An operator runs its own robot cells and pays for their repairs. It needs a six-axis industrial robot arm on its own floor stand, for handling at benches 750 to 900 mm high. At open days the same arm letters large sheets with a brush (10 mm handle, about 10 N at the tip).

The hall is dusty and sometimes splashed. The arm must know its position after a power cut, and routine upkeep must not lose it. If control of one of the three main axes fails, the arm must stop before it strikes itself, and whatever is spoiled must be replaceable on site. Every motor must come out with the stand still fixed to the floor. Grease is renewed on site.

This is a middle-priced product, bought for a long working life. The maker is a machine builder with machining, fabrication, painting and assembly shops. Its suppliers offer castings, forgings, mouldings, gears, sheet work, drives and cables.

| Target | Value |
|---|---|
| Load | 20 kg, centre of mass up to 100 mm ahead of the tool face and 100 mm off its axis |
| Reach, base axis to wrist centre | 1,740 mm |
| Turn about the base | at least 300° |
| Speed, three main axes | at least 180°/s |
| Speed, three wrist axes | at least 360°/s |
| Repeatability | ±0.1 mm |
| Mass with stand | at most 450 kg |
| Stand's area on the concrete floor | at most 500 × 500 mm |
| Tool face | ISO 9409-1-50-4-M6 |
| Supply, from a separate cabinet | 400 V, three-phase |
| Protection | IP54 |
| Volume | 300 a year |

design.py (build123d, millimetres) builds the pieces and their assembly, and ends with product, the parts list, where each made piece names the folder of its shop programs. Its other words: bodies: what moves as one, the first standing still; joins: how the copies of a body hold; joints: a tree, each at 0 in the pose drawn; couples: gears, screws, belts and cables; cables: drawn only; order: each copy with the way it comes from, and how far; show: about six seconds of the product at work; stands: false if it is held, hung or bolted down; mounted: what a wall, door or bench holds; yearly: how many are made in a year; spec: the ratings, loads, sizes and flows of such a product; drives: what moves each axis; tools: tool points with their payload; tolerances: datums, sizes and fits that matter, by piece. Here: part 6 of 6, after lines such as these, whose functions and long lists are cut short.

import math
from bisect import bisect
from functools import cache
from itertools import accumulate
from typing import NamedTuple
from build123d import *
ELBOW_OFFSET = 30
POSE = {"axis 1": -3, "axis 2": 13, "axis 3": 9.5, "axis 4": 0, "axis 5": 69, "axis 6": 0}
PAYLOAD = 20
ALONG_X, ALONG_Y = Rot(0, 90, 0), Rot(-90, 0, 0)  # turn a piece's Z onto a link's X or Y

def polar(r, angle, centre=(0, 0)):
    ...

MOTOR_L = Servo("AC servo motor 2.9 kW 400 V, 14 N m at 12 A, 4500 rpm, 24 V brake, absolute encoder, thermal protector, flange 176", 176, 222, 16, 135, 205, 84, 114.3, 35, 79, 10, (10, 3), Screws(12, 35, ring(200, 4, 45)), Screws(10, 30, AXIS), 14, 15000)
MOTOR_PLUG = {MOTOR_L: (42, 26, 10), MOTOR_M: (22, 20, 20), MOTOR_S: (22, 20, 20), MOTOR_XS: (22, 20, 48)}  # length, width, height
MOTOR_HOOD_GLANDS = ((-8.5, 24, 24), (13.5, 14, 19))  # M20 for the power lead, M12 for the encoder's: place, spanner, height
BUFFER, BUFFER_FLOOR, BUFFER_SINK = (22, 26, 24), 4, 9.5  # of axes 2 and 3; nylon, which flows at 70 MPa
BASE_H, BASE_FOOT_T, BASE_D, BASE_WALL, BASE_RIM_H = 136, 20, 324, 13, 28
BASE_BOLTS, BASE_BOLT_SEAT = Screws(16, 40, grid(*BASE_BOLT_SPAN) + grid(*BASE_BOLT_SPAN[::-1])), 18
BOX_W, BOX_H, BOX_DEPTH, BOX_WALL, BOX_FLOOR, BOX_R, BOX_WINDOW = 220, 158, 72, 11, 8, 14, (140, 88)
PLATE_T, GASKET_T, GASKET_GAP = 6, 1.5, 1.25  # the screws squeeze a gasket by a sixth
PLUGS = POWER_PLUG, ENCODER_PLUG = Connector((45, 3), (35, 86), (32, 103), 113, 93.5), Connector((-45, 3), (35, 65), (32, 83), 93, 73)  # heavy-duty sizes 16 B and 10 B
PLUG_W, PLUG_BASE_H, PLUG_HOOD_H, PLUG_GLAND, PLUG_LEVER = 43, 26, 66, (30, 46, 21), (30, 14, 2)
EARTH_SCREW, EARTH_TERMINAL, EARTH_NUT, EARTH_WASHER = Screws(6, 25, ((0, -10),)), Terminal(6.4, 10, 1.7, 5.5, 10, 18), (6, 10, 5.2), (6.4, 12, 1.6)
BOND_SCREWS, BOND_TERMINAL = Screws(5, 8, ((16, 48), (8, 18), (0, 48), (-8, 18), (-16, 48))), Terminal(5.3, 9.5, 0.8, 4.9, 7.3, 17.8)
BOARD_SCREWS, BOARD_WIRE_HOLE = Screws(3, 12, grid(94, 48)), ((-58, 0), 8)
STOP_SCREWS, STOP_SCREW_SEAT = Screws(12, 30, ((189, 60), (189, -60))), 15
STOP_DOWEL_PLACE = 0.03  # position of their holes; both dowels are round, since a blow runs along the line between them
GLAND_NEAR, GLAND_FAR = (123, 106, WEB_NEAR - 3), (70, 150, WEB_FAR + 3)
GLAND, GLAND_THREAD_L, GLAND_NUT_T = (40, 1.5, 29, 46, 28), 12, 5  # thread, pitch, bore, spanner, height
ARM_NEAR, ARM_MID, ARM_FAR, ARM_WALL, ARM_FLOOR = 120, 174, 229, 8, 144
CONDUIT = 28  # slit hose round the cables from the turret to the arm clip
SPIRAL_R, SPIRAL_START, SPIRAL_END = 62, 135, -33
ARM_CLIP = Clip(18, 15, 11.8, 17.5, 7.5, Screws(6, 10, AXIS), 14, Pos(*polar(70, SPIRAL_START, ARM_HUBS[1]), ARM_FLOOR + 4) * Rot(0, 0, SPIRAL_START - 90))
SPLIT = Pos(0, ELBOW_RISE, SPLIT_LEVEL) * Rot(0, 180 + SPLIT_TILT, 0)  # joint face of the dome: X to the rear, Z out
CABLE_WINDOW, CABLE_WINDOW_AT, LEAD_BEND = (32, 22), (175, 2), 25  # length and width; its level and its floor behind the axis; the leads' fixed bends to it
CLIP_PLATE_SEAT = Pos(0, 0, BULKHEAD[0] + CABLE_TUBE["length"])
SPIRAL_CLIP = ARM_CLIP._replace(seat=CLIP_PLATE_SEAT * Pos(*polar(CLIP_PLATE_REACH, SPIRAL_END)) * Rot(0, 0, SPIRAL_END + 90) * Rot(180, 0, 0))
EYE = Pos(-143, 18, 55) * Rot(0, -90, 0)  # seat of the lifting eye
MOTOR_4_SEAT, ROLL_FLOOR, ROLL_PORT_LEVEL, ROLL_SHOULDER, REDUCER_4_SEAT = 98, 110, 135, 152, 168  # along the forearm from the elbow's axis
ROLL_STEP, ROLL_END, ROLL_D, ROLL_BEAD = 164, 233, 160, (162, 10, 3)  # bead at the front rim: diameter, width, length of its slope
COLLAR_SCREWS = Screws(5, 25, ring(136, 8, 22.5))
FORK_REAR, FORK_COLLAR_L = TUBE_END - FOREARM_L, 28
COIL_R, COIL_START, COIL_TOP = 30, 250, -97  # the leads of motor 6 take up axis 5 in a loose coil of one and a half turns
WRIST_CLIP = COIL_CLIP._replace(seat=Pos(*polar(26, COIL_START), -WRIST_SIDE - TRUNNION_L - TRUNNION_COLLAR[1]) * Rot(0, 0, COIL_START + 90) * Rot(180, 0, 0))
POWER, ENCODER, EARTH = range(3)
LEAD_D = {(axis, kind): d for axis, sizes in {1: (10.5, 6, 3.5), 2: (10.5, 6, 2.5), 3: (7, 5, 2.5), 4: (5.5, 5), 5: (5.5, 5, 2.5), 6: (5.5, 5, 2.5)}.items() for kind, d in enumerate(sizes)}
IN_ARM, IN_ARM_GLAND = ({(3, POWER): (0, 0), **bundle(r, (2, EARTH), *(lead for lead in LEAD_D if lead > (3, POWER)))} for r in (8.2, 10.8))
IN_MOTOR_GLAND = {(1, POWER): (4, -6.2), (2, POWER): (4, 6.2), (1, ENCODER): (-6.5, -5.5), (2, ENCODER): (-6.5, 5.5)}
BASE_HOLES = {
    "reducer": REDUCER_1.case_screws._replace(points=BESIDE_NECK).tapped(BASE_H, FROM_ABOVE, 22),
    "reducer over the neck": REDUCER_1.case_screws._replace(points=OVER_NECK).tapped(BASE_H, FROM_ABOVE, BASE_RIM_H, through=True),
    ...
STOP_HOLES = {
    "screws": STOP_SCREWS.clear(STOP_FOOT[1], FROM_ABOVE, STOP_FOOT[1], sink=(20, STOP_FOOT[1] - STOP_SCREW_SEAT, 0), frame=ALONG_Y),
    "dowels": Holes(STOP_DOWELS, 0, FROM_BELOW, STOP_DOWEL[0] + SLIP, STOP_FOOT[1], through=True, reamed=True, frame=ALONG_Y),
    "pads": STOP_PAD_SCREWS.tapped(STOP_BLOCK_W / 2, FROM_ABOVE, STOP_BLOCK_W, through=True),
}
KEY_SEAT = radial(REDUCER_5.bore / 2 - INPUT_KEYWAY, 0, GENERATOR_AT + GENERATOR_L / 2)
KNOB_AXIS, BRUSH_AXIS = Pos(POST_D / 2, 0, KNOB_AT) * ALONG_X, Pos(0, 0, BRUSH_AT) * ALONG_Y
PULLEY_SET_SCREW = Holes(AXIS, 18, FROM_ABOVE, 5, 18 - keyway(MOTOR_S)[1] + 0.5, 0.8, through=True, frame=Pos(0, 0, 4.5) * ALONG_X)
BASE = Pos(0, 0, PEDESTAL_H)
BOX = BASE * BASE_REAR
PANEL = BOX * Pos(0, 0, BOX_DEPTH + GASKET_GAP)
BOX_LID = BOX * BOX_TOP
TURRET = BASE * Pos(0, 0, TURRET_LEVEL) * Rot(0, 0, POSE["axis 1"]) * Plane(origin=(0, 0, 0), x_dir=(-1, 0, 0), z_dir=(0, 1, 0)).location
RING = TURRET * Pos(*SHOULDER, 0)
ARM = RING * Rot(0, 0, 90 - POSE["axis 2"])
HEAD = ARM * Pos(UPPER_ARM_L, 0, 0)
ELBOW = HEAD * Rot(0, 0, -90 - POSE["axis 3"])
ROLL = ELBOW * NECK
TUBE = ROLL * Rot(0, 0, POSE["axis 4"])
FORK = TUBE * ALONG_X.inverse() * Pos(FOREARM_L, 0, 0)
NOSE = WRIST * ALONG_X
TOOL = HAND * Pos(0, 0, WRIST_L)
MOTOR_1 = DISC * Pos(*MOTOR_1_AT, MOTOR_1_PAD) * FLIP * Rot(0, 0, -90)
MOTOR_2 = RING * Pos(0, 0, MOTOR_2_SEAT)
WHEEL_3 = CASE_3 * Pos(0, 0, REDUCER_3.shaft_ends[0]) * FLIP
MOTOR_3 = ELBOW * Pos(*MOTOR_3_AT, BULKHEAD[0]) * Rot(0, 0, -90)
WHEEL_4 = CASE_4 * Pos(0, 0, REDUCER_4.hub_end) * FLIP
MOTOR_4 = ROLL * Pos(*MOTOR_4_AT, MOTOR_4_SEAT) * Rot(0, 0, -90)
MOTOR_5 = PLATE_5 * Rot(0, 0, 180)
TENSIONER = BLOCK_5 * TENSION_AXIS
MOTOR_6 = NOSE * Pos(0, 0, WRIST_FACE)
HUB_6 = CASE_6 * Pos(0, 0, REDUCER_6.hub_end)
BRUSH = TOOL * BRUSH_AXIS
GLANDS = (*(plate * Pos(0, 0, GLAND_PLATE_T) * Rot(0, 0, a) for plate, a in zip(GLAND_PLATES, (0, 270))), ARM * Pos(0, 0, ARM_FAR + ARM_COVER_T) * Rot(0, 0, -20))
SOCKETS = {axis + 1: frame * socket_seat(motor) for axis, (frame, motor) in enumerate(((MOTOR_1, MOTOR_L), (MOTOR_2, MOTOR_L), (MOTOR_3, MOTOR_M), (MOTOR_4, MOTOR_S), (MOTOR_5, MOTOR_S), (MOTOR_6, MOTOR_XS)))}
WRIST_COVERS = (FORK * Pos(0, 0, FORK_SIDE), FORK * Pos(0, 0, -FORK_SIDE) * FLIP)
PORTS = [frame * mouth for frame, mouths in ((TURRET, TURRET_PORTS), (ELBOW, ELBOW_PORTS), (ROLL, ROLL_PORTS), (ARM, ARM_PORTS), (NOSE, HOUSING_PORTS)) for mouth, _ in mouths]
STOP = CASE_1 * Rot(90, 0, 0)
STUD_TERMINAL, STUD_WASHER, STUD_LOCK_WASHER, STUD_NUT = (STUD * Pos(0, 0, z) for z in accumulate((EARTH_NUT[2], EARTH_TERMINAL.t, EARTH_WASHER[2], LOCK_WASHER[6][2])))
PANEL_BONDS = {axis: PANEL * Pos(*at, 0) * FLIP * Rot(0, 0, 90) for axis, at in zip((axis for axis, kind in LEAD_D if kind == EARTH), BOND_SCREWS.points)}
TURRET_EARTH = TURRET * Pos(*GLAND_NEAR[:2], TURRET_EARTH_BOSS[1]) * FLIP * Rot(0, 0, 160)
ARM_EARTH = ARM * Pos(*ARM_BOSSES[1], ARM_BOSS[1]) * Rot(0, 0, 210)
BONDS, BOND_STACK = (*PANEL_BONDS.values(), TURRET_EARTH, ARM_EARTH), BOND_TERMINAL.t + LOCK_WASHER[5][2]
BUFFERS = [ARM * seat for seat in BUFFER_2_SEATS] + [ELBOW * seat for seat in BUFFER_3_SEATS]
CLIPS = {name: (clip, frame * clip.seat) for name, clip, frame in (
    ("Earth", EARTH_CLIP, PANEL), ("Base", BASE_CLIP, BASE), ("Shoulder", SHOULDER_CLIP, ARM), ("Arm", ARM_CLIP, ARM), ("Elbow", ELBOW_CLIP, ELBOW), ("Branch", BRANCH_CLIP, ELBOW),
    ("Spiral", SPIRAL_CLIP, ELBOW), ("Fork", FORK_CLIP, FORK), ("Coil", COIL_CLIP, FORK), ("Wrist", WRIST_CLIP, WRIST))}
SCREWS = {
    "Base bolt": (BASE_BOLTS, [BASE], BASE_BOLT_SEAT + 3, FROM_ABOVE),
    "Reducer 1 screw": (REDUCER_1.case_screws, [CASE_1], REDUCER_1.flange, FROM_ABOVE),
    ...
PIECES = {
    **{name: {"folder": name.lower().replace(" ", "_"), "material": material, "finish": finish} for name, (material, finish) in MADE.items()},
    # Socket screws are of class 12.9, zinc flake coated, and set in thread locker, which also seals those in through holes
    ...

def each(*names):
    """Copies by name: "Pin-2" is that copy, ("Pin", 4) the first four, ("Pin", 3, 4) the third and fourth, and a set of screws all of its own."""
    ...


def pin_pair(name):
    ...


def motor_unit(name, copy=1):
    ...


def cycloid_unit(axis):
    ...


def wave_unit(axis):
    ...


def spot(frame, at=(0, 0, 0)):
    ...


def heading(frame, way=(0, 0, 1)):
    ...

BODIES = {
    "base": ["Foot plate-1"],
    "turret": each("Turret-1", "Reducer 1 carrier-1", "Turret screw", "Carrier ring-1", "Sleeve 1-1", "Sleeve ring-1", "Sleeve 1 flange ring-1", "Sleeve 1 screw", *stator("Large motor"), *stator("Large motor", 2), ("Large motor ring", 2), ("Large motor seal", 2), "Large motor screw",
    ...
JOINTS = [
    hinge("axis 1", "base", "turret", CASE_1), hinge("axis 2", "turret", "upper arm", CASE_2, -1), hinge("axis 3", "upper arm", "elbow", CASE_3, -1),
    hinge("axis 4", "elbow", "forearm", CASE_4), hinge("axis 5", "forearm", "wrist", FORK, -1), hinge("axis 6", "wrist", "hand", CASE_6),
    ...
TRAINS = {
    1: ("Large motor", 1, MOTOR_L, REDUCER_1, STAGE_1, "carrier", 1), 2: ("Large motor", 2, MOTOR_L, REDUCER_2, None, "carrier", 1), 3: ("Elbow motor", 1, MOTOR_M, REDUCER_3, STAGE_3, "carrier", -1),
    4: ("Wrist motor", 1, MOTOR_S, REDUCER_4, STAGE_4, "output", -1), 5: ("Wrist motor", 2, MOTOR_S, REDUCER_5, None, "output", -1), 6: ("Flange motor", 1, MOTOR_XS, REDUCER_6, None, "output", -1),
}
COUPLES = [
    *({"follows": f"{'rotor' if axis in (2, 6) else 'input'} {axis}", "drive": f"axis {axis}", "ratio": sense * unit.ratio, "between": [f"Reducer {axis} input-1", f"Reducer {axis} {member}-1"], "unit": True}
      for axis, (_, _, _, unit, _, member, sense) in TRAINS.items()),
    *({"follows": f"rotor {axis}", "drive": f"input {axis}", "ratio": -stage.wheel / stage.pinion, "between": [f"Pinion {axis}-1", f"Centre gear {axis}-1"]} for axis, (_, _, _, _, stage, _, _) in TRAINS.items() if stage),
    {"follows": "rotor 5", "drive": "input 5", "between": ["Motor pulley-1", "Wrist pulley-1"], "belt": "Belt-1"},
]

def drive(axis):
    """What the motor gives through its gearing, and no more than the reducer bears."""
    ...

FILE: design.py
# Dome, covers, gland plates, connector box, stop block, input cap, seal carrier, trunnion, the fork's collar, roll, bearing and flange housings, and the flanges of the strain wave units and small motors are bedded in silicone sealant
JOINS = [
    ["Column-1", "Foot plate-1", "weld"], ["Top plate-1", "Column-1", "weld"], *([gusset, other, "weld"] for gusset in each(("Gusset", 8)) for other in ("Column-1", "Foot plate-1")),
    *([pin, piece, "press"] for pins, piece in ((("Stop dowel", 2), "Base-1"), ("Collar dowel-1", "Wrist fork-1"),
                                                (("Carrier dowel", 4), "Upper arm-1"), ("Tool pin-1", "Tool plate-1"), ("Bearing housing dowel-1", "Roll housing-1")) for pin in each(pins)),
    *([pin, piece, "press"] for name, piece in (("Base", "Top plate-1"), ("Roll", "Elbow housing-1"), ("Housing", "Wrist body-1")) for pin in pin_pair(name)),
    *([f"{name} plug-{copy}", f"{name} case-{copy}", "snap"] for name, copy, motor, *_ in TRAINS.values() if motor is not MOTOR_L),
    *([f"{name} seal-{copy}", f"{name} case-{copy}", "press"] for axis, (name, copy, *_) in TRAINS.items() if axis != 5),
    ["End cap-1", "Reducer 2 carrier-1", "press"], ["Wear ring-1", "Forearm tube-1", "press"], ["Input seal-1", "Input cap-1", "press"], ["Input circlip-1", "Input cap-1", "snap"],
    ["Sleeve 4-1", "Roll housing-1", "press"], ["Sleeve 3 seal-1", "Elbow housing-1", "press"], ["Forearm seal-1", "Bearing housing-1", "press"], ["Sleeve 4 seal-1", "Seal carrier-1", "press"],
    ["Flange seal-1", "Flange housing-1", "press"], ["Wrist bearing inner ring-1", "Trunnion-1", "press"], ["Forearm bearing inner ring-1", "Forearm hub-1", "press"],
]


# ---------------------------------------------------------------- order of assembly
def put(frame, side, travel, *names):
    """A step in which the copies come along the frame's Z, from above or below."""
    return {"put": each(*names), "from": heading(frame, (0, 0, side)), "travel": travel}


def tighten(name, which=0):
    """The step that drives the screws of a set that seat on one of its frames."""
    size, frames, _, side = SCREWS[name]
    count = len(size.points)
    return put(frames[which], side, size.length + 10, (name, which * count + 1, (which + 1) * count))


def reach_in(name, frame, side, travel, points, first=1):
    """A step for each of some copies that come in from the side, under what overhangs them, and then along the frame's Z."""
    return [{"put": [f"{name}-{k + first}"], "path": [[travel * v for v in heading(frame, (0, 0, side))], [80 * v for v in heading(frame, (x, y, 0))]]} for k, (x, y) in enumerate(points)]


def clipped(name, travel=20):
    """The steps that set a P-clip on its seat and screw it down."""
    return put(CLIPS[name][1], 1, travel, f"{name} clip-1"), tighten(f"{name} clip screw")


def group(name, first, *steps):
    return {"group": name, "steps": [{"put": first}, *steps]}


def buffered(*copies):
    """The steps that set buffers on their seats and screw them down."""
    return [step for k in copies for step in (put(BUFFERS[k - 1], 1, 10, f"Buffer-{k}"), put(BUFFERS[k - 1], 1, BUFFER[2], f"Buffer washer-{k}"), tighten("Buffer screw", k - 1))]


def glanded(k, plate, insert):
    """A plate with its gland, which a nut locks from behind."""
    return group(f"gland {k}", [plate], put(GLANDS[k - 1], 1, 20, f"Gland-{k}", insert), put(GLANDS[k - 1], -1, 15, f"Gland nut-{k}"))


def plugged(axis, travel=10):
    name, copy, *_ = TRAINS[axis]
    return put(SOCKETS[axis], 1, travel, f"{name} plug-{copy}")


def bonded(first, last, travel):
    """The steps that lay bonding terminals and their lock washers on their seats."""
    return [put(BONDS[first - 1], 1, travel, (name, first, last)) for name in ("Bonding terminal", "Bonding lock washer")]


def geared_motor(axis, frame, *more):
    name, copy, motor, *_ = TRAINS[axis]
    return group(f"motor {axis}", motor_unit(name, copy), put(frame, 1, motor.shaft_l + 10, f"{name} seal-{copy}"), *more,
                 put(frame, 1, motor.shaft_l, f"Pinion {axis}-1"), put(frame, 1, 10, f"Pinion {axis} washer-1"), tighten(f"Pinion {axis} screw"))


ORDER = [
    {"put": ["Foot plate-1"]}, put(BASE, 1, 30, "Column-1"), put(BASE, 1, 30, ("Gusset", 8)), put(BASE, 1, 30, "Top plate-1"),
    put(BASE, 1, 50, ("Anchor", 8)), put(BASE, 1, 30, ("Anchor washer", 8)), put(BASE, 1, 30, ("Anchor nut", 8)), put(BASE, 1, 20, *pin_pair("Base")),
    group("turning base", ["Base-1"], put(BOX, 1, 60, "Base clip-1"), put(BASE, 1, BASE_H, "Base clip screw"), put(BASE, 1, 10, "Reducer 1 ring-1"),
          put(BASE, 1, 60, *cycloid_unit(1)), tighten("Reducer 1 screw"), put(BASE, 1, 20, "Centre gear 1-1"), tighten("Gear 1 screw"),
          put(BASE, 1, 50, "Carrier ring-1", "Drain ring-1"), put(BASE, 1, 100, "Turret-1"), tighten("Turret screw"), put(BASE, -1, 120, "Sleeve 1 flange ring-1"),
          group("sleeve", ["Sleeve 1-1"], {"put": ["Sleeve ring-1"], "in_place": "opened"}),  # the O-ring is stretched over the sleeve's end
          put(BASE, -1, 300, "@sleeve"), tighten("Sleeve 1 screw")),
    put(BASE, 1, 40, "@turning base"), *reach_in("Base washer", BASE, 1, 20, BASE_BOLTS.points), *reach_in("Base bolt", BASE, 1, 50, BASE_BOLTS.points),
    group("box", ["Connector box-1"], put(BOX_LID, 1, 10, ("Board spacer", 4)), put(BOX_LID, 1, 10, "Battery board-1"), tighten("Board screw"), put(BOX_LID, 1, 40, "Battery gasket-1"), put(BOX_LID, 1, 40, "Battery cover-1"), tighten("Battery cover screw")),
    put(BOX, 1, 80, "@box"), tighten("Box screw"),
    group("panel", ["Connector plate-1"], tighten("Earth screw"), put(BOX, 1, 25, "Earth nut-1"), put(BOX, 1, 30, "Plug base-1", "Power plug base-1"), tighten("Plug screw"),
          *bonded(1, 5, 15), tighten("Bonding screw"), *clipped("Earth")),
    put(BOX, 1, 10, "Box gasket-1"), put(BOX, 1, 30, "@panel"), tighten("Plate screw"),
    geared_motor(1, MOTOR_1, put(MOTOR_1, 1, 90, "Large motor ring-1")), put(MOTOR_1, -1, 100, "@motor 1"), tighten("Large motor screw"),
    put(RING, 1, 10, "Reducer 2 ring-1"), put(RING, 1, 130, *cycloid_unit(2)), tighten("Reducer 2 screw"),
    group("motor 2", motor_unit("Large motor", 2), put(MOTOR_2, 1, 90, "Large motor seal-2"), put(MOTOR_2, 1, 90, "Large motor ring-2")), put(MOTOR_2, -1, 120, "@motor 2"), tighten("Large motor screw", 1), tighten("Input gear screw"), put(RING, 1, 15, "End cap-1"),
    *bonded(6, 6, 70), tighten("Turret earth screw"),
    *(step for k, insert in enumerate(("Motor gland insert-1", "Arm gland insert-1")) for step in (glanded(k + 1, f"Gland plate-{k + 1}", insert), put(GLANDS[k], 1, 15, f"@gland {k + 1}"), tighten("Gland plate screw", k))),
    *(put(SOCKETS[k], 1, 15, f"Large motor plug-{k}", f"Motor plug gasket-{k}") for k in (1, 2)), tighten("Motor plug screw"), *reach_in("Motor plug screw", SOCKETS[2], 1, 45, [(-1, 0)] * 4, first=5),
    group("upper arm", ["Upper arm-1"], *buffered(1, 2, 3, 4), put(ARM, -1, 20, ("Carrier dowel", 4)), put(ARM, -1, 10, ("Drain ring", 2, 3))), put(ARM, 1, 70, "@upper arm"), tighten("Shoulder screw"),
    group("elbow", ["Elbow housing-1"], put(ELBOW * EYE, 1, 40, "Eye bolt-1"), put(ROLL, 1, 20, *pin_pair("Roll")),
          *buffered(5, 6),
          put(ELBOW, 1, 100, "Sleeve 3 seal-1"), put(ELBOW, 1, 50, "Reducer 3 ring-1"), group("reducer 3", cycloid_unit(3), put(WHEEL_3, 1, 20, "Centre gear 3-1"), tighten("Gear 3 screw")),
          put(ELBOW, 1, 90, "@reducer 3"), tighten("Reducer 3 screw"), put(ELBOW, -1, 330, "Cable tube-1"), tighten("Cable tube screw"), *clipped("Elbow", 120),
          geared_motor(3, MOTOR_3, put(MOTOR_3, 1, 50, "Elbow motor ring-1")), put(MOTOR_3, -1, 170, "@motor 3"), tighten("Motor 3 screw")),
    put(HEAD, -1, 130, "@elbow"), tighten("Elbow screw"), put(HEAD, 1, 120, "Sleeve 3 flange ring-1"), put(HEAD, 1, 220, "Sleeve 3-1"), tighten("Sleeve 3 screw"),
    group("roll housing", ["Roll housing-1"], put(ROLL, 1, 30, "Bearing housing dowel-1"), put(ROLL, -1, 120, "Sleeve 4-1"), geared_motor(4, MOTOR_4), put(MOTOR_4, -1, 50, "@motor 4"), tighten("Small motor screw")),
    put(ROLL, 1, 160, "@roll housing"), tighten("Roll housing screw"),
    group("reducer 4", wave_unit(4), put(WHEEL_4, 1, 20, "Centre gear 4-1"), tighten("Gear 4 screw")), put(ROLL, 1, 110, "@reducer 4"), put(ROLL, 1, 40, "Thrust ring-1"), tighten("Reducer 4 screw"),
    group("hub", ["Forearm hub-1"], put(TUBE, 1, 30, "Forearm bearing outer ring-1", "Forearm bearing inner ring-1"), put(TUBE, -1, 10, "Drive plate-1"), tighten("Drive plate screw")), put(TUBE, 1, 30, "@hub"),
    group("seal carrier", ["Seal carrier-1"], put(TUBE, -1, 20, "Sleeve 4 seal-1")), put(TUBE, 1, 50, "@seal carrier"), tighten("Seal carrier screw"),
    group("bell", ["Bearing housing-1"], put(ROLL, 1, 20, "Forearm seal-1")), put(ROLL, 1, 80, "@bell"), tighten("Bearing housing screw"),

    group("tube", ["Forearm tube-1"], put(TUBE, -1, 25, "Wear ring-1")), put(TUBE, 1, 30, "@tube"), tighten("Tube screw"),
    group("wrist", ["Wrist fork-1"], put(TUBE, -1, 15, "Collar dowel-1"), group("wrist body", ["Wrist body-1"], put(NOSE, 1, 20, *pin_pair("Housing"))), put(NOSE, 1, 150, "@wrist body"),
          put(FORK, 1, 70, *wave_unit(5)[:2]), tighten("Wrist screw"),
          group("input 5", ["Input cap-1"], put(FORK, -1, 30, "Input bearing outer ring-1", "Input bearing inner ring-1"), put(FORK, -1, 30, "Input circlip-1"), put(FORK, -1, 30, "Input seal-1"),
                put(FORK, -1, 30, "Seal track-1"), put(FORK, 1, 50, "Input shaft-1"), put(FORK * KEY_SEAT, 1, 10, "Input key-1"), put(FORK, -1, 30, "Reducer 5 input-1"),
                put(FORK, -1, 15, "Pilot bearing outer ring-1", "Pilot bearing inner ring-1"), put(FORK, -1, 10, "Input washer-1"), tighten("Input shaft screw")),
          put(FORK, 1, 60, "@input 5"), tighten("Reducer 5 screw"), put(FORK, 1, 15, ("Cap plug", 2)), put(FORK, 1, 20, "Wrist pulley-1"), tighten("Pulley screw"),
          {"put": ["Fork ring-1"], "in_place": "opened"},  # the O-ring is folded, and opens out in its groove
          group("trunnion", ["Trunnion-1"], put(FORK, 1, 30, "Wrist bearing outer ring-1", "Wrist bearing inner ring-1")), put(FORK, -1, 60, "@trunnion"), tighten("Trunnion screw"),
          group("motor 5", motor_unit("Wrist motor", 2), put(MOTOR_5, 1, 40, "Motor plate-1"), tighten("Small motor screw", 1), put(MOTOR_5, 1, 40, "Motor pulley-1"), put(MOTOR_5 * PULLEY_SET_SCREW.frame, 1, 20, "Pulley set screw-1")),
          put(FORK, 1, 150, "@motor 5"), put(FORK, 1, 20, ("Motor plate washer", 4)), tighten("Motor plate screw"),
          {"put": ["Belt-1"], "in_place": "wound"},  # the endless belt is laid over both pulleys while the motor plate is slid forward
          group("tensioner", each("Tension screw"), put(TENSIONER, -1, 30, "Tension nut-1"), put(TENSIONER, -1, 30, "Tension block-1")), put(FORK, 1, 40, "@tensioner"), tighten("Tension block screw"),
          group("flange housing", ["Flange housing-1"], group("motor 6", motor_unit("Flange motor"), put(MOTOR_6, 1, 40, "Flange motor seal-1")), put(MOTOR_6, -1, 40, "@motor 6"), tighten("Small motor screw", 2)), put(NOSE, 1, 110, "@flange housing"), tighten("Flange housing screw"),
          group("reducer 6", wave_unit(6), put(HUB_6, -1, 30, "Drive hub-1"), tighten("Drive hub screw")), put(NOSE, 1, 70, "@reducer 6"), tighten("Reducer 6 screw"),
          put(NOSE, 1, 20, "Flange seal-1"), put(NOSE, 1, 20, "Tool flange-1"), tighten("Flange screw")),
    put(TUBE, 1, 20, "@wrist"), *reach_in("Collar screw", TUBE, -1, 35, COLLAR_SCREWS.points),
    plugged(3), plugged(4), plugged(5), plugged(6, 70), *clipped("Wrist", 35), *clipped("Coil", 30), *clipped("Fork", 30), *clipped("Branch"),
    {"put": ["Arm clip-1"], "path": [[length * v for v in heading(CLIPS["Arm"][1], way)] for length, way in ((15, (0, 0, 1)), (25, (0, -1, 0)), (80, (0, 0, 1)))]}, tighten("Arm clip screw"),
    group("clip plate", ["Clip plate-1"], *clipped("Spiral")), put(ELBOW, 1, 50, "@clip plate"), tighten("Clip plate screw"),
    *clipped("Shoulder"), *bonded(7, 7, 70), tighten("Arm earth screw"),
    *(step for k, cover in enumerate(WRIST_COVERS) for step in (put(cover, 1, 20, f"Wrist cover-{k + 1}"), tighten("Wrist cover screw", k))),
    put(ELBOW * SPLIT, 1, 120, "Elbow dome-1"), tighten("Dome screw"), glanded(3, "Shoulder cover-1", "Arm gland insert-2"),
    put(ARM, 1, 15, "@gland 3"), put(ARM, 1, 10, "Arm cover-1"), tighten("Arm cover screw"), tighten("Arm cover screw", 1),
    *(put(port, 1, 15, f"Grease plug-{k + 1}") for k, port in enumerate(PORTS)),
    group("stop", ["Stop block-1"], put(STOP, -1, 10, "Stop pad-1"), put(STOP, 1, 10, "Stop pad-2"), put(STOP, 1, 10, ("Pad washer", 2)), put(STOP, -1, 10, ("Pad washer", 3, 4)), tighten("Far pad screw"), tighten("Near pad screw")),
    put(STOP, 1, 220, "@stop"), put(BASE, 1, 40, ("Stop dowel", 2)), *reach_in("Stop screw", BASE, 1, STOP_SCREWS.length + 10, [(0, y) for _, y in STOP_SCREWS.points]),
    group("holder", ["Tool plate-1"], put(TOOL, -1, 15, "Tool pin-1"), put(TOOL, 1, 10, "Brush post-1"), tighten("Post screw")), put(TOOL, 1, 15, "@holder"), tighten("Tool screw"),
    put(TOOL, 1, 70, "Brush slide-1"), put(TOOL * KNOB_AXIS, 1, 15, "Thumb screw-1"), put(BRUSH, 1, 30, "Brush handle-1", "Brush ferrule-1", "Brush tuft-1"), put(TOOL, 1, 20, "Brush set screw-1"),
    *(put(BOX, 1, 20, name) for name in ("Earth terminal-1", "Earth washer-1", "Earth lock washer-1", "Earth nut-2")), put(BOX, 1, 20, "Plug hood-1", "Power plug hood-1"),
]


# ---------------------------------------------------------------- harness
def route(body, frame, *stations):
    """Stations (point, direction) of a bundle's centre line, given in a link's frame."""
    return [(body, Vector(spot(frame, at)), Vector(heading(frame, way)), None) for at, way in stations]


def lay(d, finish, *legs):
    """A cable along legs (stations, offset in the bundle); the offset is carried from station to station without twist."""
    through, side = [], Vector(0, 1, 0)
    for stations, (u, v) in legs:
        for body, at, way, turned in stations:
            if turned is not None:
                side = turned
            elif through:
                last = Vector(through[-1][2])
                side -= (last + way) * (side.dot(way) / (1 + last.dot(way)))
            through.append([body, [round(c, 2) for c in at + side * u + way.cross(side) * v], list(way)])
    return {"d": d, "finish": finish, "through": through}


def in_plug(body, axis, straight=False):
    """The last station of a small motor's leads: its plug takes them at the side or at the back."""
    length, _, height = MOTOR_PLUG[TRAINS[axis][2]]
    return route(body, SOCKETS[axis], ((0, 0, height), NEAR) if straight else ((length / 2, 0, height - 10), BACK))


def in_hood(axis, kind):
    """The last station of a large motor's lead: the mouth of its own gland."""
    x, _, height = MOTOR_HOOD_GLANDS[kind]
    return route("turret", SOCKETS[axis], ((x, 0, GASKET_GAP + MOTOR_PLUG[MOTOR_L][2] + height), NEAR))


def in_terminal(body, seat, way=1, size=BOND_TERMINAL):
    """The station at the end of a ring terminal's barrel, outward or inward."""
    return route(body, seat, ((size.end, 0, size.barrel / 2), (way, 0, 0)))


def in_clip(body, name, way=1):
    """The stations at both ends of a P-clip."""
    clip, seat = CLIPS[name]
    return route(body, seat, *(((way * end * clip.width / 2, clip.offset, clip.height), (way, 0, 0)) for end in (-1, 1)))


def in_gland(body, k, way=1):
    """The stations at both ends of a gland, outward or inward; its insert sets the bundle's turn."""
    stations = route(body, GLANDS[k], *(((0, 0, z), (0, 0, way)) for z in (-GLAND_THREAD_L, GLAND[4])[::way]))
    return [(*station[:3], Vector(heading(GLANDS[k], X))) for station in stations]


def coil():
    """Stations at every eighth of a turn, from the top of the coil down to the clip on the trunnion."""
    start, end, low = 90 + 720, COIL_START - POSE["axis 5"], WRIST_CLIP.seat.position.Z - WRIST_CLIP.height
    fall, stations = (low - COIL_TOP) / (start - end), []
    for a in range(start, end + 60, -45):
        at, way = (*polar(COIL_R, a), COIL_TOP + fall * (start - a)), (*polar(COIL_R, a - 90), math.degrees(fall))
        stations += route("forearm" if a > (start + end) / 2 else "wrist", FORK, (at, way))
    return stations


def spiral(steps=24):
    """Stations clockwise from the arm clip up to the spiral clip; the centre of the turns drifts from the one's side to the other's."""
    start, end = SPIRAL_START, SPIRAL_END - 90 - POSE["axis 3"] - 360
    mouths = in_clip("upper arm", "Arm")[1][1], in_clip("elbow", "Spiral", -1)[0][1]
    first, last = ((HEAD.inverse() * Pos(at)).position - Vector(polar(SPIRAL_R, a)) for at, a in zip(mouths, (start, end)))
    stations = []
    for k in range(2, steps - 1):
        a = start + (end - start) * k / steps
        at, way = first + (last - first) * (k / steps) + Vector(polar(SPIRAL_R, a)), (last - first) / math.radians(start - end) + Vector(polar(SPIRAL_R, a - 90))
        stations += route("upper arm" if k < steps / 2 else "elbow", HEAD, (at, way))
    return stations


def fixed_bend(frame, angles):
    """Stations of a bend that turns with the elbow, clockwise about the frame's Z."""
    return route("elbow", ELBOW * frame, *((polar(LEAD_BEND, a), polar(1, a - 90)) for a in angles))


X, Y, Z = (1, 0, 0), (0, 1, 0), (0, 0, 1)
BACK, NEAR = (-1, 0, 0), (0, 0, -1)
THROUGH_AXIS_1 = [(*station[:3], Vector(Y)) for station in in_clip("base", "Base")] + route("base", BASE, ((60, 0, 44), BACK), ((0, 0, 100), Z)) + route("turret", TURRET, ((-6, 42, 2), Y), ((36, 83, 4), X))
NEAR_GLAND = route("turret", TURRET, ((80, 88, 12), (1, 0.25, 0))) + in_gland("turret", 0)
TO_MOTOR_1 = route("turret", TURRET, ((84, 84, -140), (-1, -0.3, -0.7)), ((-40, 74, -172), BACK), ((-190, 130, -122), (-0.5, 1, 0.5)), ((-218, 212, -82), (0, 1, 0.35)))
TO_MOTOR_2 = route("turret", TURRET, ((146, 160, -132), (0.4, 1, -0.7)))
UP_THE_COLUMN = route("turret", TURRET, ((GLAND_FAR[0], 114, 0), (0, 1, 0.1)))
OVER_AXIS_2 = route("turret", TURRET, ((*GLAND_FAR[:2], 100), Z), ((*GLAND_FAR[:2], 270), Z), ((100, 250, 378), (0.3, 1, 0))) + route("upper arm", ARM, ((0, 0, 279), NEAR))
UP_THE_ARM = in_clip("upper arm", "Shoulder") + route("upper arm", ARM, ((300, -20, ARM_MID), X)) + route("upper arm", CLIPS["Arm"][1], ((-CONDUIT - ARM_CLIP.width, ARM_CLIP.offset, ARM_CLIP.height), X))
SPIRAL_TOP = CLIP_PLATE_SEAT.position.Z - SPIRAL_CLIP.height
# From clip to clip the spiral's leads lie loose in a greased braided sleeve
THROUGH_AXIS_3 = (in_clip("upper arm", "Arm") + spiral() + in_clip("elbow", "Spiral", -1) + fixed_bend(Pos(LEAD_BEND, -LEAD_BEND, SPIRAL_TOP), range(300, 179, -30))
                  + fixed_bend(Pos(0, -LEAD_BEND, SPIRAL_TOP - LEAD_BEND) * ALONG_X, (150, 120, 90)) + route("elbow", ELBOW, ((0, 0, 23), NEAR)))
BRANCH = route("elbow", ELBOW, ((3, -26, -1), (0.1, -1, 0.1))) + in_clip("elbow", "Branch") + route("elbow", ELBOW, ((8, -108, -20), NEAR))
TO_MOTOR_3 = route("elbow", ELBOW, ((-30, -90, -52), (-1, 0.4, -0.3)))
TO_MOTOR_4 = route("elbow", ELBOW, ((12, -70, -51), Y))
THROUGH_AXIS_4 = (in_clip("elbow", "Elbow", -1) + route("elbow", ELBOW, ((MOTOR_4_SEAT, ELBOW_OFFSET, 0), X), ((ROLL_END, ELBOW_OFFSET, 0), X))
                  + route("forearm", FORK, ((FORK_REAR, -6, -14), (1, -0.1, -0.2)), ((-330, -18, -50), (1, 0, -0.7)), ((-256, -18, -80), X)) + in_clip("forearm", "Fork", -1))
TO_MOTOR_5 = route("forearm", FORK, ((-190, 6, -82), Y), ((-216, 30, -86), BACK), ((-300, 12, -88), (-1, -0.3, 0)), ((-331, 2, -54), Z))  # a loop, so that the plug can be lifted out of the window
TO_MOTOR_6 = route("forearm", FORK, ((-166, 0, -77), (1, 0.9, 0))) + in_clip("forearm", "Coil", -1) + coil() + in_clip("wrist", "Wrist", -1)

# The leads as their clips pack them: 27.1, 19, 13.6 and 13 across.
IN_BASE = {(1, POWER): (5.3, -6.4), (1, ENCODER): (-1.9, -10.4), (1, EARTH): (11.4, -3), (2, POWER): (7.2, 4), (2, ENCODER): (1.2, 10.5), (2, EARTH): (12.3, -0.1),
           (3, POWER): (-9.6, -3), (3, ENCODER): (-0.3, 2.2), (3, EARTH): (5.4, 10.6), (4, POWER): (-7.9, 7.4), (4, ENCODER): (-10.6, 2.9),
           (5, POWER): (-5.5, 1.8), (5, ENCODER): (-7.1, -8.4), (5, EARTH): (-2.5, -0.9), (6, POWER): (-3.3, -4.8), (6, ENCODER): (-2.7, 6.5), (6, EARTH): (-0.1, -2.1)}
IN_SPIRAL = {(3, POWER): (0, 0), (3, ENCODER): (4.8, 3.6), (3, EARTH): (3.9, 7.3), (4, POWER): (0.2, 6.3), (4, ENCODER): (-4.6, 3.9),
             (5, POWER): (-6.2, -1.2), (5, ENCODER): (-2.8, -5.4), (5, EARTH): (-0.4, -8.2), (6, POWER): (2.6, -5.7), (6, ENCODER): (5.8, -1.5), (6, EARTH): (8.1, 1.6)}
IN_BRANCH = {(3, POWER): (2.4, 2.3), (3, ENCODER): (-3.6, 2.3), (3, EARTH): (-1.4, 5.3), (4, POWER): (-2.9, -2.9), (4, ENCODER): (2.3, -3.7)}
IN_FOREARM = {(5, POWER): (3.1, 2.1), (5, ENCODER): (-1.9, 3.5), (5, EARTH): (-5, 1.4), (6, POWER): (-3.1, -2.1), (6, ENCODER): (1.9, -3.5), (6, EARTH): (5, -1.4)}


def in_lead(axis):
    """Places of a motor's own leads: power and encoder side by side, and the earth wire against both."""
    power, encoder = LEAD_D[axis, POWER], LEAD_D[axis, ENCODER]
    return {(axis, POWER): (encoder / 2 + 0.1, 0), (axis, ENCODER): (-power / 2 - 0.1, 0), (axis, EARTH): ((encoder - power) / 2, power / 2 + 1.3)}


# For each motor, the legs beyond the base's bundle, with the places of the leads in them.
INTO_ARM = ((UP_THE_COLUMN, IN_ARM), (in_gland("turret", 1), IN_ARM_GLAND), (OVER_AXIS_2, IN_ARM), (in_gland("upper arm", 2, -1), IN_ARM_GLAND))
LEADS = {
    1: ((NEAR_GLAND, IN_MOTOR_GLAND), (TO_MOTOR_1, in_lead(1))),
    2: ((NEAR_GLAND, IN_MOTOR_GLAND), (TO_MOTOR_2, in_lead(2))),
    3: (*INTO_ARM, (UP_THE_ARM, IN_ARM), (THROUGH_AXIS_3, IN_SPIRAL), (BRANCH, IN_BRANCH), (TO_MOTOR_3 + in_plug("elbow", 3), in_lead(3))),
    4: (*INTO_ARM, (UP_THE_ARM, IN_ARM), (THROUGH_AXIS_3, IN_SPIRAL), (BRANCH, IN_BRANCH), (TO_MOTOR_4 + in_plug("elbow", 4, straight=True), in_lead(4))),
    5: (*INTO_ARM, (UP_THE_ARM, IN_ARM), (THROUGH_AXIS_3, IN_SPIRAL), (THROUGH_AXIS_4, IN_FOREARM), (TO_MOTOR_5 + in_plug("forearm", 5), in_lead(5))),
    6: (*INTO_ARM, (UP_THE_ARM, IN_ARM), (THROUGH_AXIS_3, IN_SPIRAL), (THROUGH_AXIS_4, IN_FOREARM), (TO_MOTOR_6 + in_plug("wrist", 6), in_lead(6))),
}
TO_EARTH_SCREW = {(1, EARTH): ((), in_terminal("turret", TURRET_EARTH, -1)), (2, EARTH): (INTO_ARM, in_terminal("upper arm", ARM_EARTH, -1))}


def motor_cable(lead):
    axis, kind = lead
    start = (in_terminal("base", PANEL_BONDS[axis]), (0, 0)) if kind == EARTH else (route("base", PANEL, ((*PLUGS[kind].at, PLATE_T - 14), NEAR)), IN_BASE[lead])
    legs, end = TO_EARTH_SCREW.get(lead) or (LEADS[axis], in_hood(axis, kind) if TRAINS[axis][2] is MOTOR_L else [])
    finish = "green rubber" if kind == EARTH else "grey rubber" if axis == 2 else "black rubber"
    return lay(LEAD_D[lead], finish, start, (THROUGH_AXIS_1, IN_BASE[lead]), *((stations, places[lead]) for stations, places in legs), (end, (0, 0)))


HOOD_END = PLATE_T + PLUG_BASE_H + PLUG_HOOD_H + PLUG_GLAND[1]
CABLES = [
    *(motor_cable(lead) for lead in LEAD_D),
    *(lay(PLUG_GLAND[2], "black rubber", (route("base", PANEL, ((*at, HOOD_END), Z)) + route("base", Location(), ((500, at[0] / 2, 400), NEAR), ((440, at[0] / 4, 170), NEAR), ((560, at[0] / 4, 11), X), ((760, at[0] / 4, 11), X)), (0, 0))) for at, *_ in PLUGS),
    lay(6, "green rubber", (in_terminal("base", STUD_TERMINAL, size=EARTH_TERMINAL) + in_clip("base", "Earth") + route("base", PANEL, ((0, -BOX_H / 2, PLATE_T + 15), (0, -1, 0.7)))
                            + route("base", Location(), ((340, 0, 200), (0.3, 0, -1)), ((470, 50, 3), X), ((760, 50, 3), X)), (0, 0))),
    lay(4.5, "black rubber", (route("base", BOX_LID, ((-40, 0, 14), BACK), ((BOARD_WIRE_HOLE[0][0], 0, -2), NEAR), ((BOARD_WIRE_HOLE[0][0], 0, -30), NEAR)) + route("base", PANEL, ((ENCODER_PLUG.at[0], 22, PLATE_T - 14), Z)), (0, 0))),
    *(lay(CONDUIT, "black plastic", (stations, (0, 0))) for stations in (OVER_AXIS_2, UP_THE_ARM)),
]

STROKES = (
    ((8, -9, 4, 0, 5, -8), 0.5), ((8, -3, -2, 0, 5, -8), 0.3), ((-8, -3, -2, 0, 5, 8), 0.7), ((0, -12, 0, 0, 12, 0), 0.4), ((0, -4, -6, 0, 10, 0), 0.3), ((0, 4, 6, 0, -10, 0), 0.7),
    ((0, -25, 15, 0, 10, 0), 0.5), ((120, 25, 20, 90, -69, 90), 1.3), ((-55, -15, -10, -60, -30, -60), 1.5), ((0, 0, 0, 0, 0, 0), 0.8),
)


def placed(holes, zone):
    """Holes whose axes are held within a zone of this diameter."""
    return [{"at": spot(place, (0, 0, -holes.depth / 2)), "d": holes.d, "position": zone} for place in holes.places]


product = {
    "name": "Six-axis industrial robot arm, 20 kg, 1740 mm, on a pedestal",
    "yearly": 300,
    "pieces": PIECES,
    "bodies": BODIES,
    "joins": JOINS,
    "joints": JOINTS,
    "couples": COUPLES,
    "drives": [drive(axis) for axis in TRAINS],
    "tools": [{"on": "Tool flange-1", "at": spot(TOOL), "payload_kg": PAYLOAD}],
    # The controller is a cabinet of its own; its rails and drivers reach the arm through the two plugs on the base.
    #   Power plug: six servo drives on a 560 V link (3 x 400 V, 6 kVA); the cables' earth cores go to the contact on its frame.
    #     Motors 1, 2: 12 A, 36 A peak, 1.17 N m/A, so 293 V of back EMF at top speed; 4 x 2.5 mm2, on 6 contacts of 40 A, 690 V.
    #     Motor 3: 5 A, 15 A peak, 4 x 0.75 mm2; motors 4, 5: 1.4 A, 4.2 A peak, motor 6: 0.8 A, 2.4 A peak, 4 x 0.35 mm2; on 12 contacts of 16 A, 500 V.
    #   Encoder plug, 42 contacts of 10 A: for each motor a supply pair (5 V 1.5 A from the drives), an RS-485 pair (position, winding temperature), a screen and a brake pair.
    #     Brakes: 24 V 5 A, switched for each axis; 1 A (1, 2), 0.6 A (3), 0.3 A (4 to 6), each on a screened pair in its motor's power cable.
    #   Battery board: two 3.6 V lithium cells, each behind its own diode, so that one is changed while the other holds the count; 1 mA at most.
    #     The battery lead is the six battery pairs of the encoder cables, sleeved together from behind the encoder plug to the board's 12-pole socket.
    #   The stop button on the pendant opens both channels of the drives' torque-off input and the brake supply.
    #   Earth: a wire from the cabinet to the stud on the connector plate. From five screws inside the plate, one wire each goes to the screws in turret and upper arm
    #     and to a motor's case on elbow, forearm and wrist. All these seats are masked from paint, as are the screwed joints of plate, box, base and pedestal.
    #   The leads are torsion cable for 360 degrees a metre either way, held by a gland or clip on both sides of each joint; they turn freely in the conduit.
    #     At axis 3 they bend instead, in the spiral between the arm clip and the spiral clip, so those leads are also made for continuous flexing at 7 diameters.
    #   Each ends in its motor's keyed plug, which is screwed on motors 1 and 2 and latched under the covers.
    #   The harness is fed in from the motors with bare crimp contacts, which are then pushed into the base's two inserts;
    #     that is done before the covers are shut, with the clips opened round it
    "cables": CABLES,
    "order": ORDER,
    "tolerances": {name: {"features": placed(holes, STOP_DOWEL_PLACE)} for name, holes in (("Base", BASE_HOLES["stop dowels"]), ("Stop block", STOP_HOLES["dowels"]))},
    "show": [{"move": dict(zip(POSE, angles)), "seconds": seconds} for angles, seconds in STROKES],
    "stands": False,
    "mounted": each("Foot plate-1", ("Anchor", 8)),
    "spec": {"grams": 305000 + 86000, "volts": 400, "ip": 54, "mates": [["Tool flange-1", "PCD 50"]]},
}
